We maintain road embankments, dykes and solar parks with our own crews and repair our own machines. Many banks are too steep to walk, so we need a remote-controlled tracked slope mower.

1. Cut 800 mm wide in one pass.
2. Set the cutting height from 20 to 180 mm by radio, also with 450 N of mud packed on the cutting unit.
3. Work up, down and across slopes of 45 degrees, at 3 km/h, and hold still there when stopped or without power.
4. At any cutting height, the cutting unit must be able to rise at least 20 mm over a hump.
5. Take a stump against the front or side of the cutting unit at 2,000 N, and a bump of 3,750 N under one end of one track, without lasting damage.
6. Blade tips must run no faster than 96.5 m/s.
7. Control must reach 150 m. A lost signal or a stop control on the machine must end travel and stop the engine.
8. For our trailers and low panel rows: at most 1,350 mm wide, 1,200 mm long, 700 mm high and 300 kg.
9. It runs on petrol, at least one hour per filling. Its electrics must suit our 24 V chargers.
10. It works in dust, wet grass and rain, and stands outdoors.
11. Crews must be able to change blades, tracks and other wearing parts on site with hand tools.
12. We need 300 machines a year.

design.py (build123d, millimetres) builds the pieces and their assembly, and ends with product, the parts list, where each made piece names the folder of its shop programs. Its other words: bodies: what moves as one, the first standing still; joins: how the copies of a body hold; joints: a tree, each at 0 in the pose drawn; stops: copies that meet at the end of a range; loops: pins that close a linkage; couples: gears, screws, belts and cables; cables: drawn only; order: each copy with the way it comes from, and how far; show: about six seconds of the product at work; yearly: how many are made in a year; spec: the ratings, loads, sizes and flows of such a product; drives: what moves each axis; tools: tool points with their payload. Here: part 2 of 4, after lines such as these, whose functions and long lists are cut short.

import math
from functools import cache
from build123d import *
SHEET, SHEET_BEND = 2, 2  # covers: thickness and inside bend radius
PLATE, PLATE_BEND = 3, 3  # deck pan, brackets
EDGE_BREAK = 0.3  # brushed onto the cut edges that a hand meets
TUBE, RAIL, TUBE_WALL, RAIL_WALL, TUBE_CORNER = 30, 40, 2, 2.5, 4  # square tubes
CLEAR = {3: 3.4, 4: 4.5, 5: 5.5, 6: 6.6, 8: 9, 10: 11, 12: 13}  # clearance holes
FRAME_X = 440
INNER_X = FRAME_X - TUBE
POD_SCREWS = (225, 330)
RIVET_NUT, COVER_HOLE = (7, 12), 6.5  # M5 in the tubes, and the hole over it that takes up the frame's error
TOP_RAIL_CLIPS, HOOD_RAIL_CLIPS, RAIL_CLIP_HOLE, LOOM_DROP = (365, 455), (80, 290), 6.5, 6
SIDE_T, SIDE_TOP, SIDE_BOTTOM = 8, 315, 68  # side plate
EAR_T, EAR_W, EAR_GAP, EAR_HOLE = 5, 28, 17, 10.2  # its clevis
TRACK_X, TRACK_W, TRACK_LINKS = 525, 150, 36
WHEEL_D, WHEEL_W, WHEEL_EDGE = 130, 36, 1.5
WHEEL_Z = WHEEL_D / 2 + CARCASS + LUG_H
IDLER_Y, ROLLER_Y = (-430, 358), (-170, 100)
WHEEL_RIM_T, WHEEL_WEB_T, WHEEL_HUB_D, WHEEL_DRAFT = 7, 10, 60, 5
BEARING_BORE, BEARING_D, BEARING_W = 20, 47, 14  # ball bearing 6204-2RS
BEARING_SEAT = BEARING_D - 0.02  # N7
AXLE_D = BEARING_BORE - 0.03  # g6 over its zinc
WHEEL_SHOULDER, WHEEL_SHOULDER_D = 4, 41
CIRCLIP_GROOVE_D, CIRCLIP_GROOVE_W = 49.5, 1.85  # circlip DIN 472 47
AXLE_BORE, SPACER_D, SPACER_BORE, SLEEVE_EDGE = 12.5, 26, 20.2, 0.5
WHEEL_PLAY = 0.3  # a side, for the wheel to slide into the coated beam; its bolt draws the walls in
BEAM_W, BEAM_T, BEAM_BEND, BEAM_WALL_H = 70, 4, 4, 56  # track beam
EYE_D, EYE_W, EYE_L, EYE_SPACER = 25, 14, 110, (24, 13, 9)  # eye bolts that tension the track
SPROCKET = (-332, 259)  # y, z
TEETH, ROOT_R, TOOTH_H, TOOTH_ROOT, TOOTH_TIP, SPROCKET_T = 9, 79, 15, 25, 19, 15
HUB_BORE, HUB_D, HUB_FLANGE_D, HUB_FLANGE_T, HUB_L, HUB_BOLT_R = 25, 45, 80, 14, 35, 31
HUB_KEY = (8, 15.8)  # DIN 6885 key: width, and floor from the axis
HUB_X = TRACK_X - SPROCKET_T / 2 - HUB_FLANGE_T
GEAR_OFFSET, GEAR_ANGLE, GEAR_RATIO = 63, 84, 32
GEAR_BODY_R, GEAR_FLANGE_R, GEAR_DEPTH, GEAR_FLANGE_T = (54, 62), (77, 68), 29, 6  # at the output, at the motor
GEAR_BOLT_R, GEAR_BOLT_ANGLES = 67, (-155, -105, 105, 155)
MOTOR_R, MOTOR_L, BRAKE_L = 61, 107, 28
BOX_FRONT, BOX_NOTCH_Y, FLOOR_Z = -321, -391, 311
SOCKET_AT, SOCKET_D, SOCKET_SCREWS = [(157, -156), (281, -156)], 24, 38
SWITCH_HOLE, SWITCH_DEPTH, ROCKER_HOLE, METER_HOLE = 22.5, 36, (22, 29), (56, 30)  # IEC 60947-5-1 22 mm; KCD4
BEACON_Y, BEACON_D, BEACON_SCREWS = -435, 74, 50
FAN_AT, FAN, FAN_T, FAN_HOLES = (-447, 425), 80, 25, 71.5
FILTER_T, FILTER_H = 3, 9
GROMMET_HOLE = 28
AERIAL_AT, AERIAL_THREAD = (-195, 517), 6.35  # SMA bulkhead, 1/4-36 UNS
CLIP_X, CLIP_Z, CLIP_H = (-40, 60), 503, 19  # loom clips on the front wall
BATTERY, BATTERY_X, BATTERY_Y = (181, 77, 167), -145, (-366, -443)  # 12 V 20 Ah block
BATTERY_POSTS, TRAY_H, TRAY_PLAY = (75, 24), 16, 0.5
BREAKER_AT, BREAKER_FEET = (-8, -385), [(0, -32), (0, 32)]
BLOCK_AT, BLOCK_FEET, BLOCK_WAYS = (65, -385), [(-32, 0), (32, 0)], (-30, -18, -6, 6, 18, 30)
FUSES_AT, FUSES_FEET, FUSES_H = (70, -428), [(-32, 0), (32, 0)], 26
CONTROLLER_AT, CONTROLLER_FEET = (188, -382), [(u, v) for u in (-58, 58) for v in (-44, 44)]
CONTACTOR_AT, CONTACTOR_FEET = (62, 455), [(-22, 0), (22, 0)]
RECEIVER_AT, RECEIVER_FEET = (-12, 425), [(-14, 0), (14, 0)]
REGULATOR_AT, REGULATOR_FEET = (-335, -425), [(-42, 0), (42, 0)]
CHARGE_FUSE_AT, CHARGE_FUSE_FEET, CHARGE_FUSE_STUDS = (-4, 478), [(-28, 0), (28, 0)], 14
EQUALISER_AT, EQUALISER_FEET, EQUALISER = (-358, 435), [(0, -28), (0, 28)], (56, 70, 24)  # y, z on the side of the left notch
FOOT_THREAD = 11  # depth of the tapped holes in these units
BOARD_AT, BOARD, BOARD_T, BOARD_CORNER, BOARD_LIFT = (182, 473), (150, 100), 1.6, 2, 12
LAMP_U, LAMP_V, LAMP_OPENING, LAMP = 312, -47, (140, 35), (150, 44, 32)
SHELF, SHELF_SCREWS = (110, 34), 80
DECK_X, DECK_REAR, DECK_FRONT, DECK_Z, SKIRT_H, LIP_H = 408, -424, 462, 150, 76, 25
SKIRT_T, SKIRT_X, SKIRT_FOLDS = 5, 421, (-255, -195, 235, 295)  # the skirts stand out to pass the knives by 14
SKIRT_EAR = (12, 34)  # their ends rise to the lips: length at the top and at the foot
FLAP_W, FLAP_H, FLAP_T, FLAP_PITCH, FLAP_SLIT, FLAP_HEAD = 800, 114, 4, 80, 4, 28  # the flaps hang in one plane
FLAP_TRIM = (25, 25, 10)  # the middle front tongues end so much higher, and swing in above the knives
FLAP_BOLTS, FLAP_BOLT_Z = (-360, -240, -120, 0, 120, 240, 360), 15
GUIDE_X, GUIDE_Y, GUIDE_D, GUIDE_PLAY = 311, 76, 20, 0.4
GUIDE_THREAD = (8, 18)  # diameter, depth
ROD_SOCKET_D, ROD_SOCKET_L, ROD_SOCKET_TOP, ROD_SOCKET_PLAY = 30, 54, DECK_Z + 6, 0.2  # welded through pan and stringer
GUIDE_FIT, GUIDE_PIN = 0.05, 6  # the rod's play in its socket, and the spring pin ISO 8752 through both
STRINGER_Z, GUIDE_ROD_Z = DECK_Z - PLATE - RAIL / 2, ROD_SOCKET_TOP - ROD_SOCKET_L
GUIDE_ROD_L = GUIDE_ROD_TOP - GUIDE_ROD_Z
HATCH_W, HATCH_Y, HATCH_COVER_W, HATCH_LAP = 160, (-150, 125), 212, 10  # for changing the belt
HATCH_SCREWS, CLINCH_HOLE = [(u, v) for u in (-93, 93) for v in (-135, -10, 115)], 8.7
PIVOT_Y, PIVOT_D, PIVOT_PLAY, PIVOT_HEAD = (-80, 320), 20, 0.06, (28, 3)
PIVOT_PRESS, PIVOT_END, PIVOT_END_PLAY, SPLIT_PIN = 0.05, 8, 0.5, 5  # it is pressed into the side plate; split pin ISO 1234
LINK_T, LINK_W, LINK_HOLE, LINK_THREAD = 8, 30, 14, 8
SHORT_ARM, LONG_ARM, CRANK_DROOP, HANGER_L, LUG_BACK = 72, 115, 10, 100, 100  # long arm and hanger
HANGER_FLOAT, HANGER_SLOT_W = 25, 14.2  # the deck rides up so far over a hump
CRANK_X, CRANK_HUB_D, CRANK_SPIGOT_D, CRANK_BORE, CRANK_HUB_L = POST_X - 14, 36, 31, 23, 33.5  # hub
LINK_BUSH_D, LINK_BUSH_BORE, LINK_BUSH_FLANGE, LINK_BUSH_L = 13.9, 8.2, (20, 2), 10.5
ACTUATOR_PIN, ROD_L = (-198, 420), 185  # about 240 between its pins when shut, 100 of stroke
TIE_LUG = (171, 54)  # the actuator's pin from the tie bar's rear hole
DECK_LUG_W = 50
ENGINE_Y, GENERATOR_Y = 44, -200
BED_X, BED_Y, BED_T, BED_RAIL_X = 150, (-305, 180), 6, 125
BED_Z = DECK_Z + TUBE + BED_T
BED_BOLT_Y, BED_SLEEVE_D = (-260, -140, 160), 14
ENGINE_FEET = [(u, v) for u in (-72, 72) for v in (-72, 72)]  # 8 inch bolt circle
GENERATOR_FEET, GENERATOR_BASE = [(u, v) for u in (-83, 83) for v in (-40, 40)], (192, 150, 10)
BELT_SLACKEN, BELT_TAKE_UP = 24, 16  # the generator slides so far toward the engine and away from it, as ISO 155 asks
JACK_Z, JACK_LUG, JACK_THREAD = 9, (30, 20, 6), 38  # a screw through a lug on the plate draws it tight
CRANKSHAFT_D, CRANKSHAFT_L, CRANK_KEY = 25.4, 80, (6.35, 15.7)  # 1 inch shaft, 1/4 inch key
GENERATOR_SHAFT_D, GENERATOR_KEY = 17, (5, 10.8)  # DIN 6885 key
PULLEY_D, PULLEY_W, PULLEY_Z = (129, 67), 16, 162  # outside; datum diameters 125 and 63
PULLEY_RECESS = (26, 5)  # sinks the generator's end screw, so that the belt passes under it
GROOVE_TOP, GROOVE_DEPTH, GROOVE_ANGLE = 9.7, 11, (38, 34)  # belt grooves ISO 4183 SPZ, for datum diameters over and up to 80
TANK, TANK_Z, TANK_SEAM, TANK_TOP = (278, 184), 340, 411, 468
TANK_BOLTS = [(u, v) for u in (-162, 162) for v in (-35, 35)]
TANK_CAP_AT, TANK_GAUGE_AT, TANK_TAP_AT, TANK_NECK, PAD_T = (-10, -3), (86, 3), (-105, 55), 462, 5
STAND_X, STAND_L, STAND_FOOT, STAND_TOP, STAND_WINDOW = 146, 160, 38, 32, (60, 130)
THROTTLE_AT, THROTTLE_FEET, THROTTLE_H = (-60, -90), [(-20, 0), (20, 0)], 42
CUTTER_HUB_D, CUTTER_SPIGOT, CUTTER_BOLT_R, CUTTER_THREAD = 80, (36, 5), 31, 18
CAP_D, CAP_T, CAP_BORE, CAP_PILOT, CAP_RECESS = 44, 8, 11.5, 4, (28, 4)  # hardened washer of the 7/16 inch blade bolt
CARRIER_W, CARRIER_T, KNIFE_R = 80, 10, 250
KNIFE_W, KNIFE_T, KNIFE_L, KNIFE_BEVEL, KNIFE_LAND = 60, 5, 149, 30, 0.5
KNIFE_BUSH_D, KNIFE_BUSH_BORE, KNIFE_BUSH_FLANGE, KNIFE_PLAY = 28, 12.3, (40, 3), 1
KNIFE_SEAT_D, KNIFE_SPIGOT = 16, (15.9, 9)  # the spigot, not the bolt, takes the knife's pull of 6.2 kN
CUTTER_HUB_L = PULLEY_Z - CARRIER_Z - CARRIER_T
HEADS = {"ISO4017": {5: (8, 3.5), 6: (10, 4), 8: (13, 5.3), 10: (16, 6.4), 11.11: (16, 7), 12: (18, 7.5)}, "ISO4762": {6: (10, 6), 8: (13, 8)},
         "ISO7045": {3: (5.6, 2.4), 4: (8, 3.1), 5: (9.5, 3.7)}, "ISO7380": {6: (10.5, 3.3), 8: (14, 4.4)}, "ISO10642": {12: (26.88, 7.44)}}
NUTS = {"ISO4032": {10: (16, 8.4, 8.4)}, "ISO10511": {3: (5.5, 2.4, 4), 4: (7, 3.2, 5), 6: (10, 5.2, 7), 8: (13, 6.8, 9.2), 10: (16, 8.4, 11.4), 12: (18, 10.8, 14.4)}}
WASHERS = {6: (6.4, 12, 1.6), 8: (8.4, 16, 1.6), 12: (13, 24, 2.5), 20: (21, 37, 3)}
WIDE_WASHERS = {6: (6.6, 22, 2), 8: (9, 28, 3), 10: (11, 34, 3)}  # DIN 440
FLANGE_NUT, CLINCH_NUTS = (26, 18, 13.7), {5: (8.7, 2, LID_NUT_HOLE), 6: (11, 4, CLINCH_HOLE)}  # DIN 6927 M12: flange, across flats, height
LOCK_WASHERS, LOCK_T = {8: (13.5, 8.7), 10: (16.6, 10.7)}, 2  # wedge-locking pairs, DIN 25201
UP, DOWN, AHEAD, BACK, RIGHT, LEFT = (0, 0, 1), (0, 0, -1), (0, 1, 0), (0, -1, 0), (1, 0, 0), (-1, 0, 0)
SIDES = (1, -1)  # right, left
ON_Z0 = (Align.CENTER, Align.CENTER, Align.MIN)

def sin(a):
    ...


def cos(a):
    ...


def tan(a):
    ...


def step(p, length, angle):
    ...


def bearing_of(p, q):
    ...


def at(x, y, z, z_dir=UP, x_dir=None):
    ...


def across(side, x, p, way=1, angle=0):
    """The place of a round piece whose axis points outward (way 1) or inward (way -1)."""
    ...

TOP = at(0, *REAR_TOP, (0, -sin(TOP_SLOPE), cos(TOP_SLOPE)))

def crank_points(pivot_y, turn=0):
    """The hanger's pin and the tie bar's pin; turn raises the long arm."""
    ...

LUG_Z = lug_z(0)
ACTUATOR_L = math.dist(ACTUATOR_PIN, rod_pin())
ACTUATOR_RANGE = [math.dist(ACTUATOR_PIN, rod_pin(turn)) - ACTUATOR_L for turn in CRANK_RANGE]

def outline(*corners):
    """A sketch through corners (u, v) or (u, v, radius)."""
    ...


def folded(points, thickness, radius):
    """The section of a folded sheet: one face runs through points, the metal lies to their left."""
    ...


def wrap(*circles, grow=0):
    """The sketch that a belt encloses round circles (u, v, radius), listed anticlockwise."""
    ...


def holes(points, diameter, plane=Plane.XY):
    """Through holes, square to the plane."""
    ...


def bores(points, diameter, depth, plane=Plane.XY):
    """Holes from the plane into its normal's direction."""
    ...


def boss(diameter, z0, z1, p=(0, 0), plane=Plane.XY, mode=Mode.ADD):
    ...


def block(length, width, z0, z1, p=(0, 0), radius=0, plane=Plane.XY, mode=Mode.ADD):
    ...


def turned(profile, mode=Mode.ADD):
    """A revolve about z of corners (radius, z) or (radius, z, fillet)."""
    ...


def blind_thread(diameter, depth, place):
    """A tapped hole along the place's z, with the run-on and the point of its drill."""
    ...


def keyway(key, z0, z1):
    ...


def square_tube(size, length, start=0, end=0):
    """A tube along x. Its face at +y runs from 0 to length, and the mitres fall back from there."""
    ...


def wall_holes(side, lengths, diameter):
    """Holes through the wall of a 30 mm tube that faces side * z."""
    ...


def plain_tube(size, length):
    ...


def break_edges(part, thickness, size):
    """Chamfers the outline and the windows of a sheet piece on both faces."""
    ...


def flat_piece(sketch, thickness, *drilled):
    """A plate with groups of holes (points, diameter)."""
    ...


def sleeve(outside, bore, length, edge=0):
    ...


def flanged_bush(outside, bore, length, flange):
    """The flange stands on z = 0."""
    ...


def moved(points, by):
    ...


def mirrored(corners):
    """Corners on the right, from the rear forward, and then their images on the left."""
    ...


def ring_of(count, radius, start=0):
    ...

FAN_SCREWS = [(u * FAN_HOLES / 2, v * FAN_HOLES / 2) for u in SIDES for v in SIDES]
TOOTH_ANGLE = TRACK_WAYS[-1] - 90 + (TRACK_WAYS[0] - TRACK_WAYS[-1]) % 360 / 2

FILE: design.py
def wheel_recess():
    """The cast hollow between hub and rim, on the side at z = 0."""
    hub, rim, floor, out = WHEEL_HUB_D / 2, WHEEL_D / 2 - WHEEL_RIM_T, (WHEEL_W - WHEEL_WEB_T) / 2, 5
    with BuildPart() as part:
        turned([(hub - out * tan(WHEEL_DRAFT), -out), (rim + out * tan(WHEEL_DRAFT), -out), (rim - floor * tan(WHEEL_DRAFT), floor, 4), (hub + floor * tan(WHEEL_DRAFT), floor, 4)])
    return part.part


WHEEL_SIDES = (at(0, 0, 0), at(0, 0, WHEEL_W, DOWN))


def make_wheel():
    r, seat, clip, recess = WHEEL_D / 2, BEARING_SEAT / 2, WHEEL_SHOULDER + 2 * BEARING_W, wheel_recess()
    with BuildPart() as part:
        turned([(WHEEL_SHOULDER_D / 2, 0), (r - WHEEL_EDGE, 0), (r, WHEEL_EDGE), (r, WHEEL_W - WHEEL_EDGE), (r - WHEEL_EDGE, WHEEL_W), (seat + 0.5, WHEEL_W), (seat, WHEEL_W - 0.5),
                (seat, WHEEL_SHOULDER), (WHEEL_SHOULDER_D / 2, WHEEL_SHOULDER)])
        boss(CIRCLIP_GROOVE_D, clip, clip + CIRCLIP_GROOVE_W, mode=Mode.SUBTRACT)
        with Locations(*WHEEL_SIDES):
            add(recess, mode=Mode.SUBTRACT)
    return part.part


SPACER_L = BEAM_W / 2 - BEAM_T - WHEEL_PLAY - BEARING_W
AXLE_L = 2 * (SPACER_L + BEARING_W) - 0.4


def make_axle():
    return sleeve(AXLE_D, AXLE_BORE, AXLE_L, SLEEVE_EDGE)


def make_axle_spacer():
    return sleeve(SPACER_D, SPACER_BORE, SPACER_L, SLEEVE_EDGE)


def make_eye_spacer():
    return sleeve(*EYE_SPACER, SLEEVE_EDGE)


def make_sprocket():
    base = math.sqrt(ROOT_R**2 - (TOOTH_ROOT / 2) ** 2)
    tooth = outline((base, -TOOTH_ROOT / 2), (ROOT_R + TOOTH_H, -TOOTH_TIP / 2, 4), (ROOT_R + TOOTH_H, TOOTH_TIP / 2, 4), (base, TOOTH_ROOT / 2))
    with BuildPart() as part:
        with BuildSketch():
            Circle(ROOT_R)
            with PolarLocations(0, TEETH):
                add(tooth)
            with PolarLocations(0, 4, 45):
                SlotArc(Edge.make_circle(54, start_angle=-22, end_angle=22), 22, mode=Mode.SUBTRACT)
        extrude(amount=SPROCKET_T)
        holes([(0, 0)], HUB_D + 0.3)
        holes(ring_of(4, HUB_BOLT_R, 45), CLEAR[8])
    return part.part


def make_sprocket_hub():
    with BuildPart() as part:
        turned([(HUB_BORE / 2, 0), (HUB_FLANGE_D / 2, 0), (HUB_FLANGE_D / 2, HUB_FLANGE_T), (HUB_D / 2, HUB_FLANGE_T), (HUB_D / 2, HUB_L - 1), (HUB_D / 2 - 1, HUB_L), (HUB_BORE / 2, HUB_L)])
        keyway(HUB_KEY, 0, HUB_L)
        holes(ring_of(4, HUB_BOLT_R, 45), 8)
    return part.part


# The gearmotor: z points outward from the side plate's face, and the motor lies at +x of the output.
SHAFT_SHOULDER = HUB_X - FRAME_X
SHAFT_END = SHAFT_SHOULDER + HUB_L - 1


def make_gearbox():
    motor = (GEAR_OFFSET, 0)
    with BuildPart() as part:
        extrude(wrap((0, 0, GEAR_BODY_R[0]), (*motor, GEAR_BODY_R[1])), amount=-GEAR_DEPTH)
        extrude(wrap((0, 0, GEAR_FLANGE_R[0]), (*motor, GEAR_FLANGE_R[1])), amount=GEAR_FLANGE_T)
        chamfer(part.edges().group_by(Axis.Z)[-1], 1.5)
        turned([(0, 0), (48, 0), (48, 12), (34, 24), (32, SHAFT_SHOULDER - 2), (0, SHAFT_SHOULDER - 2)])
        holes([step((0, 0), GEAR_BOLT_R, a) for a in GEAR_BOLT_ANGLES], CLEAR[8])
        boss(98, -22, -4, mode=Mode.SUBTRACT)
        boss(31, -22, -4, motor, mode=Mode.SUBTRACT)
        boss(32.1, -26, SHAFT_SHOULDER, mode=Mode.SUBTRACT)
        boss(17.1, -GEAR_DEPTH, 2, motor, mode=Mode.SUBTRACT)
    return part.part


def make_gearbox_output():
    with BuildPart() as part:
        boss(32, -25.8, SHAFT_SHOULDER)
        boss(96, -21.8, -4.2)
        boss(HUB_BORE - 0.02, SHAFT_SHOULDER, SHAFT_END)
        block(8, HUB_KEY[0], SHAFT_SHOULDER + 2, SHAFT_END, (HUB_BORE / 2, 0), mode=Mode.SUBTRACT)
        boss(10, SHAFT_END - 24, SHAFT_END, mode=Mode.SUBTRACT)
    return part.part


def make_motor_stator():
    """z points inward from the gearbox."""
    with BuildPart() as part:
        turned([(0, 0), (MOTOR_R, 0), (MOTOR_R, 10), (MOTOR_R - 2, 10), (MOTOR_R - 2, MOTOR_L), (0, MOTOR_L)])
        block(40, 30, 45, 75, (MOTOR_R + 9, 0), 4)  # terminal box
        boss(72, 12, MOTOR_L - 10, mode=Mode.SUBTRACT)
        holes([(0, 0)], 17.1)
    return part.part


def make_motor_brake():
    with BuildPart() as part:
        turned([(0, 0), (MOTOR_R, 0), (MOTOR_R, 14, 3), (MOTOR_R - 12, 16), (MOTOR_R - 16, BRAKE_L - 5, 2), (24, BRAKE_L - 5), (22, BRAKE_L, 2), (0, BRAKE_L)])
        for p in ring_of(4, MOTOR_R - 7, 45):
            boss(9, 10, 20, p)
        with PolarLocations(33, 8):  # ribs of the end cap
            with Locations((0, 0, BRAKE_L - 5)):
                Box(22, 3, 3, align=ON_Z0)
        boss(17.1, 0, 16, mode=Mode.SUBTRACT)
    return part.part


def make_motor_rotor():
    with BuildPart() as part:
        boss(17, -GEAR_DEPTH - 1.8, MOTOR_L + 15.8)
        boss(70, 13, MOTOR_L - 11)
        boss(28, -GEAR_DEPTH + 4.2, -GEAR_DEPTH + 21.8)
    return part.part


def make_eye_bolt():
    """The eye stands on z = 0, and the shank points to +x."""
    with BuildPart() as part:
        boss(EYE_D, 0, EYE_W)
        boss(10, 0, EYE_L, (0, EYE_W / 2), Plane.YZ)
        holes([(0, 0)], 12.2)
    return part.part


def make_bearing_inner():
    return sleeve(28.6, BEARING_BORE, BEARING_W)


def make_bearing_outer():
    return sleeve(BEARING_D, 28.7, BEARING_W, 0.3)


def make_circlip():
    with BuildPart() as part:
        boss(CIRCLIP_GROOVE_D, 0, 1.75)
        holes([(1, 0)], 42)
        block(20, 12, 0, 1.75, (22, 0), mode=Mode.SUBTRACT)
    return part.part


def parallel_key(width, height, length):
    """It stands along z, and is height deep along +x."""
    with BuildPart() as part:
        block(height, width, 0, length, (height / 2, 0))
    return part.part


# ---------------------------------------------------------------- lift


def make_crank():
    tip, apex = (-LONG_ARM, 0), (0, SHORT_ARM)
    with BuildPart() as part:
        extrude(wrap((0, 0, CRANK_HUB_D / 2 + 6), (*apex, LINK_W / 2), (*tip, LINK_W / 2)), amount=LINK_T)
        extrude(outline((-78, 10, 4), (-12, 51, 6), (-12, 30, 4), (-30, 10, 4)), amount=LINK_T, mode=Mode.SUBTRACT)
        holes([(0, 0)], CRANK_SPIGOT_D + 0.3)
        holes([tip, apex], LINK_THREAD)
    return part.part


def make_crank_hub():
    with BuildPart() as part:
        turned([(CRANK_BORE / 2, 0), (CRANK_SPIGOT_D / 2 - 0.5, 0), (CRANK_SPIGOT_D / 2, 0.5), (CRANK_SPIGOT_D / 2, LINK_T), (CRANK_HUB_D / 2, LINK_T), (CRANK_HUB_D / 2, CRANK_HUB_L), (CRANK_BORE / 2, CRANK_HUB_L)])
    return part.part


PIVOT_WASHER_X = CRANK_X - PIVOT_END_PLAY
SPLIT_PIN_X = PIVOT_WASHER_X - WASHERS[20][2] - SPLIT_PIN / 2
PIVOT_L, PIVOT_HOLE_Z = FRAME_X - SPLIT_PIN_X + PIVOT_END, PIVOT_HEAD[1] + FRAME_X - SPLIT_PIN_X


def make_pivot_pin():
    """The head stands on z = 0."""
    r, seat, head, top = (PIVOT_D - PIVOT_PLAY) / 2, (PIVOT_D + PIVOT_PRESS) / 2, PIVOT_HEAD[1], PIVOT_HEAD[1] + PIVOT_L
    with BuildPart() as part:
        turned([(0, 0), (PIVOT_HEAD[0] / 2 - 1, 0), (PIVOT_HEAD[0] / 2, 1), (PIVOT_HEAD[0] / 2, head), (seat, head), (seat, head + SIDE_T - 1), (r, head + SIDE_T), (r, top - 1), (r - 1, top), (0, top)])
        holes([(0, PIVOT_HOLE_Z)], SPLIT_PIN, Plane.XZ)
    return part.part


def make_split_pin():
    """It passes through the pivot pin along z; its legs are spread."""
    r, wire = PIVOT_D / 2, SPLIT_PIN - 0.4
    with BuildPart() as part:
        boss(wire, -r - 1, r + 1)
        boss(2 * wire, -wire / 2, wire / 2, (0, r + wire), Plane.XZ)
        holes([(0, r + wire)], wire, Plane.XZ)
        for u in SIDES:
            extrude(Plane.XZ * outline((0, -r), (u * 2.5, -r), (u * 11, -r - 2), (u * 10.5, -r - 4), (0, -r - 2)), amount=wire / 2, both=True)
    return part.part


def make_hanger():
    """The deck's pin is at the origin. It hangs on the crank's pin by the far end of its slot."""
    with BuildPart() as part:
        extrude(wrap((0, 0, LINK_W / 2), (HANGER_L, 0, LINK_W / 2)), amount=LINK_T)
        holes([(0, 0)], LINK_HOLE)
        extrude(wrap((HANGER_L - HANGER_FLOAT, 0, HANGER_SLOT_W / 2), (HANGER_L, 0, HANGER_SLOT_W / 2)), amount=LINK_T, mode=Mode.SUBTRACT)
    return part.part


def make_tie_bar(edge=EDGE_BREAK):
    span, u, v, r = PIVOT_Y[1] - PIVOT_Y[0], TIE_LUG[0], TIE_LUG[1], LINK_W / 2
    with BuildPart() as part:
        extrude(wrap((0, 0, r), (span, 0, r)), amount=LINK_T)
        extrude(outline((u - 22, 0), (u + 60, 0), (u + 9, v + 13, 10), (u - 13, v + 13, 10)), amount=LINK_T)
        holes([(0, 0), (span, 0)], LINK_HOLE)
        holes([(u, v)], 10.3)
        break_edges(part, LINK_T, edge)
    return part.part


def make_link_bush():
    return flanged_bush(LINK_BUSH_D, LINK_BUSH_BORE, LINK_BUSH_L, LINK_BUSH_FLANGE)


def make_actuator():
    """x runs from the rear pin to the rod, y is up, z is across."""
    motor = (50, 0)
    with BuildPart() as part:
        extrude(wrap((0, 0, 11), (20, 0, 11)), amount=EAR_GAP / 2 - 0.25, both=True)
        extrude(Plane.YZ.offset(18) * wrap((0, 0, 21), (*motor, 25)), amount=32)
        block(44, 44, 50, 68, radius=7, plane=Plane.YZ)
        block(36, 34, 68, 142, radius=6, plane=Plane.YZ)
        block(42, 40, 142, 150, radius=7, plane=Plane.YZ)
        for p in ring_of(4, 21, 45):
            boss(7, 68, 142, p, Plane.YZ)
        boss(30, 150, 210, plane=Plane.YZ)
        boss(46, 50, 140, motor, Plane.YZ)
        boss(48, 140, 148, motor, Plane.YZ)
        boss(18, 148, 153, motor, Plane.YZ)
        holes([(0, 0)], 10.2)
        boss(20.1, 100, 210, plane=Plane.YZ, mode=Mode.SUBTRACT)
        boss(25, ACTUATOR_L + ACTUATOR_RANGE[0] - ROD_L, ACTUATOR_L + ACTUATOR_RANGE[1] - ROD_L + 25, plane=Plane.YZ, mode=Mode.SUBTRACT)
    return part.part


def make_actuator_rod():
    """Its pin is at the origin."""
    with BuildPart() as part:
        boss(24.8, -ROD_L, 25 - ROD_L, plane=Plane.YZ)
        boss(20, -ROD_L, -26, plane=Plane.YZ)
        boss(23, -26, 11, plane=Plane.YZ)
        block(40, 30, -LINK_T / 2 - 0.25, LINK_T / 2 + 0.25, mode=Mode.SUBTRACT)
        for z in (10, -12):
            block(24, 30, z, z + 2, mode=Mode.SUBTRACT)
        holes([(0, 0)], 10.2)
    return part.part


# ---------------------------------------------------------------- deck

BED_BOLTS = [(u * BED_RAIL_X, y) for u in SIDES for y in BED_BOLT_Y]
RIB_Y = [y - LUG_BACK for y in PIVOT_Y]


def skirt_line(inset=0):
    """The outer face of the right skirt from the rear forward, or a line inside it."""
    slant = bearing_of((SKIRT_FOLDS[0], DECK_X), (SKIRT_FOLDS[1], SKIRT_X))
    shift = inset * tan(slant / 2)
    folds = zip((DECK_X, SKIRT_X, SKIRT_X, DECK_X), SKIRT_FOLDS, (shift, shift, -shift, -shift))
    return [(DECK_X - inset, DECK_REAR), *[(x - inset, y + dy) for x, y, dy in folds], (DECK_X - inset, DECK_FRONT)]


def make_deck_pan():
    """Its top is z = 0. The lips for the flaps fold up; its edges lie between the skirts."""
    with BuildPart() as part:
        extrude(Plane.YZ * folded([(DECK_REAR, LIP_H), (DECK_REAR, -PLATE), (DECK_FRONT, -PLATE), (DECK_FRONT, LIP_H)], PLATE, PLATE_BEND), amount=SKIRT_X, both=True)
        extrude(outline(*mirrored(skirt_line(SKIRT_T))), amount=2 * LIP_H, both=True, mode=Mode.INTERSECT)
        block(HATCH_W, HATCH_Y[1] - HATCH_Y[0], -PLATE, 0, (0, sum(HATCH_Y) / 2), 20, mode=Mode.SUBTRACT)
        holes(HATCH_SCREWS, CLINCH_HOLE)
        holes(BED_BOLTS, CLEAR[8])
        holes([(u * GUIDE_X, GUIDE_Y) for u in SIDES], ROD_SOCKET_D)
        holes([(x, FLAP_BOLT_Z) for x in FLAP_BOLTS], CLEAR[8], Plane.XZ)
    return part.part


def deck_skirt(side, edge):
    """The pan's top is z = 0."""
    top, foot = SKIRT_EAR
    with BuildPart() as part:
        extrude(Plane.XY.offset(-SKIRT_H) * folded(skirt_line(), SKIRT_T, SKIRT_T), amount=SKIRT_H + LIP_H, dir=UP)
        extrude(Plane.YZ * outline((DECK_REAR + top, LIP_H), (DECK_REAR + foot, 0), (DECK_FRONT - foot, 0), (DECK_FRONT - top, LIP_H)), amount=SKIRT_X + 1, both=True, mode=Mode.SUBTRACT)
        break_edges(part, SKIRT_T, edge)
        if side < 0:
            mirror(about=Plane.YZ, mode=Mode.REPLACE)
    return part.part


def make_right_skirt(edge=EDGE_BREAK):
    return deck_skirt(1, edge)


def make_left_skirt(edge=EDGE_BREAK):
    return deck_skirt(-1, edge)


def make_deck_rib():
    return plain_tube(TUBE, 2 * (SKIRT_X - SKIRT_T))


STRINGER_HOLE, BED_RAIL_HOLES = GUIDE_Y - RIB_Y[0] - TUBE / 2, [y - BED_Y[0] for y in BED_BOLT_Y]


def make_deck_stringer():
    """It takes a knock on the deck from the guide rod to the ribs."""
    with BuildPart() as part:
        square_tube(RAIL, RIB_Y[1] - RIB_Y[0] - TUBE)
        holes([(STRINGER_HOLE, 0)], ROD_SOCKET_D)
        holes([(STRINGER_HOLE, 0)], GUIDE_PIN, Plane.XZ)
    return part.part


def make_belt_cover(edge=EDGE_BREAK):
    with BuildPart() as part:
        block(HATCH_COVER_W, HATCH_Y[1] - HATCH_Y[0] + 2 * HATCH_LAP, 0, PLATE, (0, sum(HATCH_Y) / 2), 8)
        holes([(0, ENGINE_Y)], CUTTER_HUB_D + 6)
        holes(HATCH_SCREWS, CLEAR[6])
        break_edges(part, PLATE, edge)
    return part.part


def make_bed_rail():
    with BuildPart() as part:
        square_tube(TUBE, BED_Y[1] - BED_Y[0])
        wall_holes(1, BED_RAIL_HOLES, BED_SLEEVE_D + 0.5)
        wall_holes(-1, BED_RAIL_HOLES, CLEAR[8])
    return part.part


def make_bed_sleeve():
    """It keeps the bolt from crushing the rail."""
    return sleeve(BED_SLEEVE_D, CLEAR[8], TUBE - TUBE_WALL, SLEEVE_EDGE)


def make_bed_end():
    return plain_tube(TUBE, 2 * BED_RAIL_X - TUBE)


def make_deck_lug():
    foot = DECK_Z - LUG_Z
    return flat_piece(outline((-DECK_LUG_W / 2, foot), (DECK_LUG_W / 2, foot), (11, LINK_W / 2, 12), (-11, LINK_W / 2, 12)), LINK_T, ([(0, 0)], LINK_THREAD))


GUIDE_PIN_Z = STRINGER_Z - GUIDE_ROD_Z


def make_rod_socket():
    with BuildPart() as part:
        add(sleeve(ROD_SOCKET_D - ROD_SOCKET_PLAY, GUIDE_D, ROD_SOCKET_L, SLEEVE_EDGE))
        holes([(0, GUIDE_PIN_Z)], GUIDE_PIN, Plane.YZ)
    return part.part


def make_guide_rod():
    r = (GUIDE_D - GUIDE_FIT) / 2
    with BuildPart() as part:
        turned([(0, 0), (r - 1, 0), (r, 1), (r, GUIDE_ROD_L - 1), (r - 1, GUIDE_ROD_L), (0, GUIDE_ROD_L)])
        holes([(0, GUIDE_PIN_Z)], GUIDE_PIN, Plane.YZ)
        blind_thread(*GUIDE_THREAD, at(0, 0, GUIDE_ROD_L, DOWN))
    return part.part


def flap_strip(trims):
    """y = 0 is the row of its bolts; trims shorten the tongues, from the middle outward."""
    top = LIP_H - FLAP_BOLT_Z
    with BuildPart() as part:
        block(FLAP_W, FLAP_H, 0, FLAP_T, (0, top - FLAP_H / 2))
        with BuildSketch():
            with Locations((0, top - FLAP_HEAD - FLAP_H / 2)):
                with GridLocations(FLAP_PITCH, 0, FLAP_W // FLAP_PITCH - 1, 1):
                    SlotOverall(FLAP_H, FLAP_SLIT, rotation=90)
        extrude(amount=FLAP_T, mode=Mode.SUBTRACT)
        for k, trim in enumerate(trims):
            block(2 * (k + 1) * FLAP_PITCH, trim, 0, FLAP_T, (0, top - FLAP_H + trim / 2), mode=Mode.SUBTRACT)
        holes([(x, 0) for x in FLAP_BOLTS], CLEAR[8])
    return part.part


def make_flap_strip():
    return flap_strip(())


def make_front_flap_strip():
    return flap_strip(FLAP_TRIM)


def make_engine_plate():
    with BuildPart() as part:
        block(2 * BED_X, BED_Y[1] - BED_Y[0], 0, BED_T, (0, sum(BED_Y) / 2), 10)
        holes([(0, ENGINE_Y)], 125)
        holes([(0, GENERATOR_Y)], 100)
        holes(BED_BOLTS + moved(ENGINE_FEET, (0, ENGINE_Y)), CLEAR[8])
        holes(moved(GENERATOR_FEET, (0, GENERATOR_Y)), 6)
        holes(moved(THROTTLE_FEET, THROTTLE_AT), 5)
    return part.part


def make_jack_lug():
    half, height = JACK_LUG[0] / 2, JACK_LUG[1]
    return flat_piece(outline((-half, 0), (half, 0), (half, height, 6), (-half, height, 6)), JACK_LUG[2], ([(0, JACK_Z)], CLEAR[8]))


STAND_H = TANK_SEAM - PAD_T - BED_Z


def make_tank_stand():
    with BuildPart() as part:
        extrude(Plane.XZ * folded([(STAND_X - STAND_FOOT, 0), (STAND_X, 0), (STAND_X, STAND_H - PLATE), (STAND_X + STAND_TOP, STAND_H - PLATE)], PLATE, PLATE_BEND), amount=STAND_L / 2, both=True)
        holes([(BED_RAIL_X, y - GENERATOR_Y) for y in BED_BOLT_Y[:2]], CLEAR[8])
        holes(TANK_BOLTS[2:], CLEAR[6])
        block(*STAND_WINDOW, 0, 200, (0, STAND_H / 2), 12, Plane.YZ, Mode.SUBTRACT)
    return part.part


GROOVE_FLOOR = [GROOVE_TOP - 2 * GROOVE_DEPTH * tan(angle / 2) for angle in GROOVE_ANGLE]


def pulley(diameter, floor, bore, key, recess=None):
    r, middle = diameter / 2, PULLEY_W / 2
    with BuildPart() as part:
        turned([(bore / 2, 0), (r, 0), (r, middle - GROOVE_TOP / 2), (r - GROOVE_DEPTH, middle - floor / 2), (r - GROOVE_DEPTH, middle + floor / 2),
                (r, middle + GROOVE_TOP / 2), (r, PULLEY_W), (bore / 2, PULLEY_W)])
        keyway(key, 0, PULLEY_W)
        if recess:
            boss(recess[0], PULLEY_W - recess[1], PULLEY_W, mode=Mode.SUBTRACT)
    return part.part


def make_engine_pulley():
    return pulley(PULLEY_D[0], GROOVE_FLOOR[0], CRANKSHAFT_D, CRANK_KEY)


def make_generator_pulley():
    return pulley(PULLEY_D[1], GROOVE_FLOOR[1], GENERATOR_SHAFT_D, GENERATOR_KEY, PULLEY_RECESS)

def make_belt():
    circles = ((0, ENGINE_Y, PULLEY_D[0] / 2), (0, GENERATOR_Y, PULLEY_D[1] / 2))
    depth = 8
    with BuildPart() as part:
        path = wrap(*circles).wire()
        inner = GROOVE_TOP / 2 - depth * tan(GROOVE_ANGLE[0] / 2)
        sweep(Plane.YZ * outline(*[(ENGINE_Y + PULLEY_D[0] / 2 - d, z) for d, z in ((0, GROOVE_TOP / 2), (0, -GROOVE_TOP / 2), (depth, -inner), (depth, inner))]), path)
    return part.part


def make_cutter_hub():
    """It bears on the carrier at z = 0."""
    r, spigot = CUTTER_HUB_D / 2, CUTTER_SPIGOT[0] / 2
    with BuildPart() as part:
        turned([(CRANKSHAFT_D / 2, -CUTTER_SPIGOT[1]), (spigot - 0.5, -CUTTER_SPIGOT[1]), (spigot, 0.5 - CUTTER_SPIGOT[1]), (spigot, 0), (r, 0), (r, CUTTER_HUB_L), (CRANKSHAFT_D / 2, CUTTER_HUB_L)])
        keyway(CRANK_KEY, -CUTTER_SPIGOT[1], CUTTER_HUB_L)
        for v in SIDES:
            blind_thread(8, CUTTER_THREAD, at(0, v * CUTTER_BOLT_R, 0))
    return part.part


def make_blade_carrier(edge=EDGE_BREAK):
    with BuildPart() as part:
        extrude(wrap((0, 0, CARRIER_W / 2 + 5), (KNIFE_R, 0, KNIFE_W / 2)), amount=CARRIER_T)
        mirror(about=Plane.YZ)
        holes([(0, 0)], CUTTER_SPIGOT[0] + 0.3)
        holes([(0, v * CUTTER_BOLT_R) for v in SIDES], CLEAR[8])
        holes([(u * KNIFE_R, 0) for u in SIDES], KNIFE_SEAT_D)
        break_edges(part, CARRIER_T, edge)
    return part.part


def make_cutter_washer():
    """It bears on the carrier at z = 0, and its pilot centres it there."""
    r, bore, pilot, sunk = CAP_D / 2, CAP_BORE / 2, CUTTER_SPIGOT[0] / 2, CAP_T - CAP_RECESS[1]
    with BuildPart() as part:
        turned([(bore, -CAP_PILOT), (pilot - 0.5, -CAP_PILOT), (pilot, 0.5 - CAP_PILOT), (pilot, 0), (r, 0), (r, CAP_T - 1), (r - 1, CAP_T), (CAP_RECESS[0] / 2, CAP_T), (CAP_RECESS[0] / 2, sunk), (bore, sunk)])
    return part.part


def knife_blank():
    r = KNIFE_W / 2
    return flat_piece(outline((-r, -r, r - 5), (KNIFE_L, -r), (KNIFE_L, r), (-r, r, r - 5)), KNIFE_T, ([(0, 0)], KNIFE_BUSH_D + 0.4))


def make_knife():
    r, run = KNIFE_W / 2, (KNIFE_T - KNIFE_LAND) / tan(KNIFE_BEVEL)
    with BuildPart() as part:
        add(knife_blank())
        for v in SIDES:
            extrude(Plane.YZ * outline((v * r, KNIFE_LAND), (v * r, KNIFE_T), (v * (r - run), KNIFE_T)), amount=KNIFE_L, both=True, mode=Mode.SUBTRACT)
    return part.part


KNIFE_BUSH_L, KNIFE_SINK = KNIFE_BUSH_FLANGE[1] + KNIFE_T + KNIFE_PLAY, HEADS["ISO10642"][12][0]  # the bolt's head lies sunk, out of the soil's way


def make_knife_bush():
    bore, flange, journal, spigot, top = KNIFE_BUSH_BORE / 2, KNIFE_BUSH_FLANGE[0] / 2, KNIFE_BUSH_D / 2, KNIFE_SPIGOT[0] / 2, KNIFE_BUSH_L + KNIFE_SPIGOT[1]
    with BuildPart() as part:
        turned([(bore, KNIFE_SINK / 2 - bore), (KNIFE_SINK / 2, 0), (flange, 0), (flange, KNIFE_BUSH_FLANGE[1]), (journal, KNIFE_BUSH_FLANGE[1]), (journal, KNIFE_BUSH_L), (spigot, KNIFE_BUSH_L), (spigot, top - 0.4), (spigot - 0.4, top), (bore, top)])
    return part.part


# ---------------------------------------------------------------- engine: its mounting face is z = 0

OIL_CAP_AT, SOLENOID_AT, FAN_Z = (138, -68), (112, -98), 270
SHOULDER_Z = PULLEY_Z + PULLEY_W - BED_Z
GENERATOR_END = SHOULDER_Z - PULLEY_W + PULLEY_RECESS[1] + 0.5
GENERATOR_SLIDE = (BELT_TAKE_UP - BELT_SLACKEN) / 2  # the middle of its slots
GENERATOR_REAR = GENERATOR_SLIDE - GENERATOR_BASE[1] / 2
SHROUD = [(-128, 60, 244), (-120, 92, 250), (-95, 118, 254), (-50, 132, 256), (20, 135, 257), (90, 130, 258), (150, 114, 256), (205, 104, 243), (255, 98, 222), (288, 84, 204)]  # y, half width, top


def make_engine():
    with BuildPart() as part:
        block(200, 200, 0, 14, radius=28)  # sump
        block(216, 220, 14, 165, radius=50)  # crankcase
        block(92, 96, 100, 275, (110, 0), 18, Plane.ZX)  # cylinder
        for k in range(11):
            block(110, 136, 128 + 13 * k, 132 + 13 * k, (110, 0), 14, Plane.ZX)
        block(84, 104, 275, 312, (110, 0), 16, Plane.ZX)  # valve cover
        boss(58, 60, 165, (122, -22))  # starter
        boss(34, 75, 135, SOLENOID_AT)
        block(30, 20, 85, 125, (92, -92))
        boss(64, 100, 160, (55, 50), Plane.YZ)  # oil filter
        boss(20, 40, 232, OIL_CAP_AT)
        boss(20, 95, OIL_CAP_AT[0], (OIL_CAP_AT[1], 50), Plane.YZ)
        boss(40, -140, -40, (235, 120), Plane.YZ)  # carburettor
        boss(40, 70, 110, (-105, 235))
        boss(30, 40, 135, (240, 90), Plane.YZ)  # exhaust
        boss(46, -138, -100, (35, 135), Plane.YZ)  # fuel pump
        holes([(0, 0)], 35.1)
        boss(150, 40, 130, mode=Mode.SUBTRACT)
        bores(ENGINE_FEET, 8, 22)
    return part.part


def make_crankshaft():
    with BuildPart() as part:
        boss(CRANKSHAFT_D - 0.02, -CRANKSHAFT_L, SHOULDER_Z)
        boss(35, SHOULDER_Z, 170)
        boss(140, 40.2, 129.8)
        boss(176, 170, 215)  # flywheel
        with PolarLocations(66, 18):
            with Locations((0, 0, 215)):
                Box(42, 3, 32, rotation=(0, 0, 20), align=ON_Z0)
        block(6, CRANK_KEY[0], 2 - CRANKSHAFT_L, SHOULDER_Z - 2, (CRANKSHAFT_D / 2 - 0.4, 0), mode=Mode.SUBTRACT)
        boss(11.11, -CRANKSHAFT_L, 35 - CRANKSHAFT_L, mode=Mode.SUBTRACT)
    return part.part


def make_shroud():
    with BuildPart() as part:
        for y, half, top in SHROUD:
            with BuildSketch(Plane.XZ.offset(-y)):
                with Locations((0, (top + 130) / 2)):
                    RectangleRounded(2 * half, top - 130, 26)
        loft()
        split(bisect_by=Plane.XY.offset(165))
        turned([(0, 240), (120, 240), (116, 260), (105, FAN_Z), (0, FAN_Z)])
        boss(184, 165, FAN_Z, mode=Mode.SUBTRACT)
        boss(24, 165, FAN_Z, OIL_CAP_AT, mode=Mode.SUBTRACT)
        boss(52, 228, FAN_Z, OIL_CAP_AT, mode=Mode.SUBTRACT)
    return part.part


def make_fan_ring():
    with BuildPart() as part:
        turned([(91, 0), (104, 0), (103, 6, 2), (91, 6, 2)])
    return part.part


def make_fan_grille():
    with BuildPart() as part:
        with BuildSketch():
            for radius in range(91, 25, -9):
                Circle(radius)
                Circle(radius - 3.5, mode=Mode.SUBTRACT)
            Circle(21)
            with PolarLocations(54, 16):
                Rectangle(70, 3)
        extrude(amount=4)
    return part.part


def make_oil_cap():
    with BuildPart() as part:
        boss(42, 0, 16)
        chamfer(part.edges().group_by(Axis.Z)[-1], 2)
        for p in ring_of(12, 20):
            boss(6, 0, 13, p)
    return part.part


def make_air_cleaner():
    with BuildPart() as part:
        block(92, 160, 95, 218, (-186, 195), 22)
        fillet(part.edges().group_by(Axis.Z)[-1], 14)
        block(96, 164, 150, 156, (-188, 195), 24)
        boss(26, 218, 228, (-186, 170))
    return part.part


def make_silencer():
    with BuildPart() as part:
        block(100, 150, 40, 140, (185, 205), 24)
        fillet(part.edges().group_by(Axis.Z)[-1] + part.edges().group_by(Axis.Z)[0], 16)
        boss(24, 200, 255, (240, 75), Plane.YZ)
    return part.part


def make_silencer_guard():
    with BuildPart() as part:
        for y in range(140, 275, 22):
            extrude(Plane.XZ.offset(-y) * folded([(250, 95), (250, 158), (150, 158), (150, 142)], 3, 6), amount=3)
        for x, z in ((175, 157), (225, 157), (251, 125), (251, 100)):
            block(3, 138, z, z + 3, (x, 205))
        block(12, 20, 140, 157, (185, 205))
    return part.part


def make_generator():
    with BuildPart() as part:
        block(*GENERATOR_BASE[:2], 0, GENERATOR_BASE[2], (0, GENERATOR_SLIDE), 16)
        block(20, 20, 0, 2 * JACK_Z, (0, GENERATOR_REAR + 10))
        turned([(0, 10), (66, 10), (66, 96, 8), (40, 112), (0, 112)])
        with PolarLocations(67, 20):
            with Locations((0, 0, 25)):
                Box(8, 4, 60, align=ON_Z0)
        with BuildSketch():
            with Locations(*moved(GENERATOR_FEET, (0, GENERATOR_SLIDE))):
                SlotCenterToCenter(BELT_SLACKEN + BELT_TAKE_UP, CLEAR[6], rotation=90)
        extrude(amount=GENERATOR_BASE[2], mode=Mode.SUBTRACT)
        bores([(0, JACK_Z)], 8, JACK_THREAD, Plane.XZ.offset(-GENERATOR_REAR - JACK_THREAD))
        boss(22.1, 0, 105, mode=Mode.SUBTRACT)
        boss(82, 20, 90, mode=Mode.SUBTRACT)
    return part.part


def make_generator_rotor():
    end = GENERATOR_END
    with BuildPart() as part:
        boss(GENERATOR_SHAFT_D - 0.02, end, SHOULDER_Z)
        boss(22, SHOULDER_Z, 104.8)
        boss(80, 20.2, 89.8)
        block(6, GENERATOR_KEY[0], end, end + 9.8, (GENERATOR_SHAFT_D / 2, 0), mode=Mode.SUBTRACT)
        boss(6, end, end + 18, mode=Mode.SUBTRACT)
    return part.part


def tank_shell(inset):
    """Two drawn halves; the seam is z = 0."""
    top, bottom = TANK_TOP - TANK_SEAM - inset, TANK_Z - TANK_SEAM + inset
    with BuildPart() as part:
        for z, less, back in ((bottom, 24, 0), (bottom + 12, 4, 0), (0, 0, 0), (top - 18, 3, 0), (top - 7, 8, 4), (top, 24, 14)):
            with BuildSketch(Plane.XY.offset(z)):
                with Locations((0, -back / 2)):
                    RectangleRounded(TANK[0] - less - 2 * inset, TANK[1] - less - back - 2 * inset, 30 - less / 3 - inset)
        loft(ruled=True)
        for z, radius in ((top - 10, 44 + inset), (top + 1, 54 + inset)):
            with BuildSketch(Plane.XY.offset(z)):
                with Locations((TANK_CAP_AT[0], TANK_CAP_AT[1] + 60)):
                    SlotCenterToCenter(120, 2 * radius, rotation=90)
        loft(mode=Mode.SUBTRACT)
    return part.part


def make_tank():
    inside = tank_shell(1.2)
    with BuildPart() as part:
        add(tank_shell(0))
        block(TANK[0] + 20, TANK[1] + 20, 0, 2.5, radius=38)
        block(2 * TANK_BOLTS[-1][0] + 26, 2 * TANK_BOLTS[-1][1] + 30, 0, 2.5, radius=10)
        boss(50, 40, TANK_NECK - TANK_SEAM, TANK_CAP_AT)
        boss(16, TANK_Z - TANK_SEAM - 22, TANK_Z - TANK_SEAM + 1, TANK_TAP_AT)
        add(inside, mode=Mode.SUBTRACT)
        boss(44, 30, 70, TANK_CAP_AT, mode=Mode.SUBTRACT)
        holes(TANK_BOLTS, CLEAR[6])
    return part.part


def make_tank_cap():
    with BuildPart() as part:
        turned([(0, 0), (36, 0), (35, 17, 6), (16, 21), (15, 22), (0, 22)])
        for p in ring_of(8, 44):
            boss(24, 0, 22, p, mode=Mode.SUBTRACT)
    return part.part


def make_tank_gauge():
    with BuildPart() as part:
        block(30, 76, 0, 4, (0, -8), 5)
        block(14, 32, 4, 7, (0, -8), 3)
        for v in (-35, 19):
            boss(10, 4, 7, (0, v))
    return part.part


def make_throttle_servo():
    with BuildPart() as part:
        block(54, 22, 0, 3, radius=3)
        block(28, 22, 3, THROTTLE_H, radius=2)
        block(3, 8, THROTTLE_H, THROTTLE_H + 7, (-12.5, 7))  # abutment of the cable's sheath
        holes(THROTTLE_FEET, CLEAR[5])
        boss(6.1, THROTTLE_H - 12, THROTTLE_H, mode=Mode.SUBTRACT)
    return part.part


def make_servo_horn():
    """The throttle wire winds on its drum."""
    with BuildPart() as part:
        turned([(0, -11.8), (3, -11.8), (3, 0.2), (9, 0.2), (9, 2), (7, 3.5), (9, 5), (9, 6.5), (0, 6.5)])
    return part.part


# ---------------------------------------------------------------- bought electrics: each stands on z = 0


def make_battery():
    with BuildPart() as part:
        block(BATTERY[0], BATTERY[1], 0, BATTERY[2], radius=4)
        chamfer(part.edges().group_by(Axis.Z)[0], 2)
        for u in SIDES:
            boss(12, BATTERY[2], BATTERY[2] + 3, (u * BATTERY_POSTS[0], BATTERY_POSTS[1]))
    return part.part


def make_breaker():
    with BuildPart() as part:
        block(36, 82, 0, 50)
        block(36, 45, 50, 70)
        block(32, 8, 70, 79)
        bores(BREAKER_FEET, 5, FOOT_THREAD)
    return part.part


def make_terminal_block():
    with BuildPart() as part:
        block(82, 46, 0, 32, radius=4)
        block(82, 2, 32, 40)  # barrier between the poles
        bores([(u, v) for u in BLOCK_WAYS for v in (-12, 12)], 9, 3, Plane.XY.offset(29))
        bores(BLOCK_FEET, 5, FOOT_THREAD)
    return part.part


def make_controller():
    with BuildPart() as part:
        block(132, 104, 0, 12, radius=4)
        block(104, 104, 12, 42, radius=4)
        for u in range(-45, 46, 15):
            block(3, 70, 42, 50, (u, 12))
        for u in (-42, -28):
            boss(10, 42, 47, (u, -40))
        block(24, 9, 42, 47, (0, -40))
        bores(CONTROLLER_FEET, 5, FOOT_THREAD)
    return part.part


def make_contactor():
    with BuildPart() as part:
        block(58, 40, 0, 12, radius=4)
        block(40, 40, 12, 52, radius=4)
        for u in SIDES:
            boss(10, 52, 60, (u * 11, 0))
        bores(CONTACTOR_FEET, 5, FOOT_THREAD)
    return part.part


def make_receiver():
    with BuildPart() as part:
        block(46, 28, 0, 16, radius=3)
        bores(RECEIVER_FEET, 5, FOOT_THREAD)
    return part.part


def make_fuse_box():
    with BuildPart() as part:
        block(84, 36, 0, FUSES_H, radius=4)
        for u in range(-30, 31, 15):
            block(4, 11, FUSES_H, FUSES_H + 7, (u, 0))
        bores(FUSES_FEET, 5, FOOT_THREAD)
    return part.part


def make_aerial():
    with BuildPart() as part:
        turned([(0, -8), (AERIAL_THREAD / 2, -8), (AERIAL_THREAD / 2, 0), (5, 0), (5, 10), (4, 30, 3), (0, 30)])
    return part.part


def make_rail_clip():
    """Its barbed stem points to -z, and the looms run along x."""
    r = RAIL_CLIP_HOLE / 2
    with BuildPart() as part:
        block(8, 24, 0, 11)
        block(8, 21, 2.5, 9.5, mode=Mode.SUBTRACT)
        turned([(0, 0), (0, -6), (r - 1, -6), (r + 0.4, -TUBE_WALL), (r, -TUBE_WALL), (r, 0)])
    return part.part


def make_regulator():
    with BuildPart() as part:
        block(120, 80, 0, 16, (0, -12), 4)
        block(40, 52, 16, 32, (30, 0), 4)
        for u in range(-55, 6, 10):
            block(3, 78, 16, 45, (u, -12))
        bores(REGULATOR_FEET, 5, FOOT_THREAD)
    return part.part


def make_charge_fuse():
    with BuildPart() as part:
        block(70, 26, 0, 12, radius=4)
        block(14, 18, 12, 20, radius=2)
        for u in SIDES:
            boss(10, 12, 22, (u * CHARGE_FUSE_STUDS, 0))
        bores(CHARGE_FUSE_FEET, 5, FOOT_THREAD)
    return part.part


def make_equaliser():
    with BuildPart() as part:
        block(*EQUALISER[:2], 0, EQUALISER[2], radius=4)
        bores(EQUALISER_FEET, 5, FOOT_THREAD)
    return part.part


def make_fan_filter():
    # Its foam mat is left out
    with BuildPart() as part:
        block(FAN + 2, FAN + 2, 0, FILTER_T, radius=5)
        boss(FAN, FILTER_T, FILTER_H)
        boss(FAN - 4, 0, FILTER_H - 2, mode=Mode.SUBTRACT)
        for v in range(-30, 31, 6):
            block(2 * math.sqrt((FAN / 2 - 4) ** 2 - v**2), 4, 0, FILTER_H, (0, v), mode=Mode.SUBTRACT)
        holes(FAN_SCREWS, CLEAR[4])
    return part.part


def make_fan():
    with BuildPart() as part:
        block(FAN, FAN, 0, FAN_T, radius=4)
        holes([(0, 0)], FAN - 4)
        boss(32, 0, FAN_T - 2)
        with PolarLocations(27, 4):
            Box(26, 3, 3, align=ON_Z0)
        with PolarLocations(25, 7):
            with Locations((0, 0, 13)):
                Box(22, 18, 1.5, rotation=(40, 0, 0))
        holes(FAN_SCREWS, 4)
    return part.part


def make_loom_clip():
    with BuildPart() as part:
        block(12, 18, 0, CLIP_H + 9, radius=2)
        holes([(0, CLIP_H)], 14, Plane.YZ)
        bores([(0, 0)], 5, FOOT_THREAD)
    return part.part


def make_grommet():
    r = GROMMET_HOLE / 2
    with BuildPart() as part:
        turned([(11, -2), (r + 0.5, -2), (r + 1.2, 0), (r, 0), (r, SHEET), (r + 3, SHEET), (r + 3, SHEET + 2), (11, SHEET + 2)])
    return part.part


def make_beacon_base():
    with BuildPart() as part:
        boss(BEACON_D - 2, 0, 12)
        bores([(u * BEACON_SCREWS / 2, 0) for u in SIDES], 4, FOOT_THREAD)
    return part.part


def make_beacon_lens():
    r = BEACON_D / 2
    with BuildPart() as part:
        turned([(r - 3, 0), (r, 0), (r, 8), (r - 1, 9), (r - 2, 33, 4), (0, 34), (0, 32), (r - 4, 31, 2)])
        with PolarLocations(r, 36):  # grip ribs
            Box(1.6, 2.5, 8, align=ON_Z0)
    return part.part


def make_stop_button():
    """Like the other panel parts, it has the panel's outer face at z = 0."""
    with BuildPart() as part:
        turned([(0, 11), (11, 11), (11, 16), (20, 16), (20, 26, 4), (0, 29)])
    return part.part


def make_stop_ring():
    return sleeve(60, SWITCH_HOLE, 1)


def make_stop_switch():
    with BuildPart() as part:
        turned([(0, -SWITCH_DEPTH), (10, -SWITCH_DEPTH), (10, -16), (11, -16), (11, 1), (14, 1), (14, 11), (0, 11)])
    return part.part


def panel_nut(diameter, size, height):
    with BuildPart() as part:
        with BuildSketch():
            RegularPolygon(size / 2, 6, major_radius=False)
        extrude(amount=height)
        holes([(0, 0)], diameter)
    return part.part


def make_key_switch():
    with BuildPart() as part:
        turned([(0, -SWITCH_DEPTH), (10, -SWITCH_DEPTH), (10, -16), (11, -16), (11, 0), (14.5, 0), (14.5, 8), (12, 10), (0, 10)])
    return part.part


def make_switch_key():
    with BuildPart() as part:
        boss(18, 0, 4)
        extrude(Plane.YZ * outline((-6, 4), (6, 4), (12, 12, 3), (11, 27, 6), (-11, 27, 6), (-12, 12, 3)), amount=2.5, both=True)
    return part.part


def make_rocker_switch():
    with BuildPart() as part:
        block(ROCKER_HOLE[0] - 0.2, ROCKER_HOLE[1] - 0.2, -24, 0)
        block(ROCKER_HOLE[0] + 0.8, 12, -SHEET - 3, -SHEET)
        block(26, 33, 0, 3, radius=1.5)
    return part.part


def make_rocker():
    with BuildPart() as part:
        extrude(Plane.YZ * outline((-12, 3), (12, 3), (12, 5), (0, 6), (-12, 10)), amount=9, both=True)
    return part.part


def make_meter():
    with BuildPart() as part:
        block(METER_HOLE[0] - 0.2, METER_HOLE[1] - 0.2, -18, 0)
        block(METER_HOLE[0] + 0.8, 12, -SHEET - 3, -SHEET)
        block(62, 35, 0, 3, radius=2)
        block(48, 22, 2.5, 3, mode=Mode.SUBTRACT)
    return part.part


def make_socket():
    with BuildPart() as part:
        boss(SOCKET_D - 0.4, -28, 0)
        extrude(outline((-24, -8, 3), (-14, -17, 3), (14, -17, 3), (24, -8, 3), (24, 8, 3), (12, 21, 3), (-12, 21, 3), (-24, 8, 3)), amount=7)
        block(29, 30, 7, 19, radius=4)
        block(18, 7, 7, 14, (0, 17))
        holes([(u * SOCKET_SCREWS / 2, 0) for u in SIDES], CLEAR[3])
    return part.part


POD_PLAN = [(0, 0, 4), (0, 172, 8), (-42, 172, 8), (-44, 128, 10), (-58, 112, 10), (-58, 66, 12), (-42, 30, 12), (-42, 0, 8)]
POD_AT, POD_DROP, POD_KEY_AT = 188, 5, (-31, 88)


def make_key_pod():
    """x = 0 lies on the rail, and z = 0 is its top."""
    with BuildPart() as part:
        extrude(outline(*POD_PLAN), amount=-72)
        extrude(outline((-5, 5, 3), (-5, 167, 5), (-38, 167, 5), (-40, 126, 8), (-54, 110, 8), (-54, 67, 10), (-38, 31, 10), (-38, 5, 5)), amount=-2, mode=Mode.SUBTRACT)
        block(24, 36, -72, -30, (-58, 118), 9)
        boss(12, -2, 4, (-22, 38))  # circuit protector
        bores([(v - POD_AT, POD_DROP - TUBE / 2) for v in POD_SCREWS], 6, 16, Plane.YZ.offset(-16))
    return part.part


def make_pod_lock():
    with BuildPart() as part:
        boss(24, 0, 7)
        chamfer(part.edges().group_by(Axis.Z)[-1], 1.5)
    return part.part


def make_headlamp():
    """Its face lies on z = 0, its body behind."""
    with BuildPart() as part:
        block(*LAMP[:2], -LAMP[2], 0, radius=4)
        block(LAMP_OPENING[0] - 2, LAMP_OPENING[1] - 2, -4, 0, mode=Mode.SUBTRACT)
        block(LAMP_OPENING[0] + 2, LAMP_OPENING[1] + 2, -4, -2, mode=Mode.SUBTRACT)
        bores([(-LAMP[2] / 2, u * SHELF_SCREWS / 2) for u in SIDES], 5, 10, Plane.ZX.offset(-LAMP[1] / 2))
    return part.part


def make_headlamp_lens():
    with BuildPart() as part:
        block(LAMP_OPENING[0] + 2, LAMP_OPENING[1] + 2, -4, -2)
        for u in range(-55, 56, 22):
            boss(18, -2, -0.5, (u, 0))
    return part.part


# ---------------------------------------------------------------- standard fasteners


@cache
def screw(standard, diameter, length):
    size, height = HEADS[standard][diameter]
    with BuildPart() as part:
        if standard == "ISO4017":
            with BuildSketch():
                RegularPolygon(size / 2, 6, major_radius=False)
            extrude(amount=height)
        elif standard == "ISO10642":
            turned([(0, 0), (size / 2, 0), (diameter / 2, -height), (0, -height)])
        elif standard == "ISO4762":
            boss(size, 0, height)
        else:
            turned([(0, 0), (size / 2, 0), (size / 2, height * 0.3), (size * 0.3, height), (0, height)])
        boss(diameter, -length, 0)
    return part.part


@cache
def nut(standard, diameter):
    size, height, total = NUTS[standard][diameter]
    with BuildPart() as part:
        with BuildSketch():
            RegularPolygon(size / 2, 6, major_radius=False)
        extrude(amount=height)
        if total > height:
            boss(size - 1, height, total)
        holes([(0, 0)], diameter)
    return part.part


@cache
def washer(diameter, wide=False):
    bore, outside, thickness = (WIDE_WASHERS if wide else WASHERS)[diameter]
    return sleeve(outside, bore, thickness)


def lock_washer(diameter):
    return sleeve(*LOCK_WASHERS[diameter], LOCK_T)


def make_rivet_nut():
    # Its small head, and the bulge that is upset behind the wall, are left out
    with BuildPart() as part:
        boss(RIVET_NUT[0], -RIVET_NUT[1], 0)
        holes([(0, 0)], 5)
    return part.part


def clinch_nut(diameter):
    body, height, shank = CLINCH_NUTS[diameter]
    with BuildPart() as part:
        boss(body, 0, height)
        boss(shank, -0.9, 0)
        holes([(0, 0)], diameter)
    return part.part


def make_knife_nut():
    flange, size, height = FLANGE_NUT
    with BuildPart() as part:
        with BuildSketch():
            RegularPolygon(size / 2, 6, major_radius=False)
        extrude(amount=height - 2)
        turned([(0, 0), (flange / 2, 0), (flange / 2, 1.8), (size / 2, 3.5), (size / 2 - 0.5, height), (0, height)])
        holes([(0, 0)], 12)
    return part.part


def make_clamp_rod():
    with BuildPart() as part:
        boss(6, -195, 0)
    return part.part


def make_board_post():
    with BuildPart() as part:
        with BuildSketch():
            RegularPolygon(2.75, 6, major_radius=False)
        extrude(amount=BOARD_LIFT)
        holes([(0, 0)], 3)
    return part.part


# ---------------------------------------------------------------- places: the right side first


def member(side, start, angle):
    """A tube of the side frame whose outer edge leaves start at that angle."""
    return at(side * (FRAME_X - TUBE / 2), *step(start, TUBE / 2, angle - 90), RIGHT, (0, cos(angle), sin(angle)))


def outward(side):
    return Rot(0, side * 90, 0)


WHEELS = [(s, (y, WHEEL_Z)) for s in SIDES for y in IDLER_Y + ROLLER_Y]
IDLERS = [(s, p) for s, p in WHEELS if p[0] in IDLER_Y]
ROLLERS = [(s, p) for s, p in WHEELS if p[0] in ROLLER_Y]
BEARINGS = [across(s, TRACK_X + x, p) for s, p in WHEELS for x in (-BEARING_W, 0)]
ROLLER_END, EYE_OFF = BEAM_W / 2 + WASHERS[12][2], BEAM_W / 2 + EYE_SPACER[2]
EYE_END = EYE_OFF + EYE_W + WASHERS[12][2]
TENSIONERS = [(s * (TRACK_X + way * (EYE_OFF + EYE_W / 2)), p[0], -math.copysign(1, p[0]), s * way) for s, p in IDLERS for way in SIDES]  # x, y, toward the middle, off the beam
SPROCKET_SCREWS = moved(ring_of(4, HUB_BOLT_R, TOOTH_ANGLE + 45), SPROCKET)
CRANKS = [(s, y) for s in SIDES for y in PIVOT_Y]
HANGER_PINS = [(s, p) for s, y in CRANKS for p in (crank_points(y)[0], (y - LUG_BACK, LUG_Z))]
TIE_PINS = [(s, crank_points(y)[1]) for s, y in CRANKS]
LINK_GAP = LINK_BUSH_FLANGE[1]
FLAP_ROWS = [(DECK_FRONT, 1), (DECK_REAR, -1)]
FLAPS = [at(0, y, DECK_Z + FLAP_BOLT_Z, (0, way, 0), (-way, 0, 0)) for y, way in FLAP_ROWS]
ENGINE, GENERATOR, TANK_PLACE = at(0, ENGINE_Y, BED_Z), at(0, GENERATOR_Y, BED_Z), at(0, GENERATOR_Y, TANK_SEAM)
BATTERY_TOP = FLOOR_Z + SHEET + BATTERY[2]
POD = TOP * Pos(INNER_X, POD_AT, -POD_DROP)
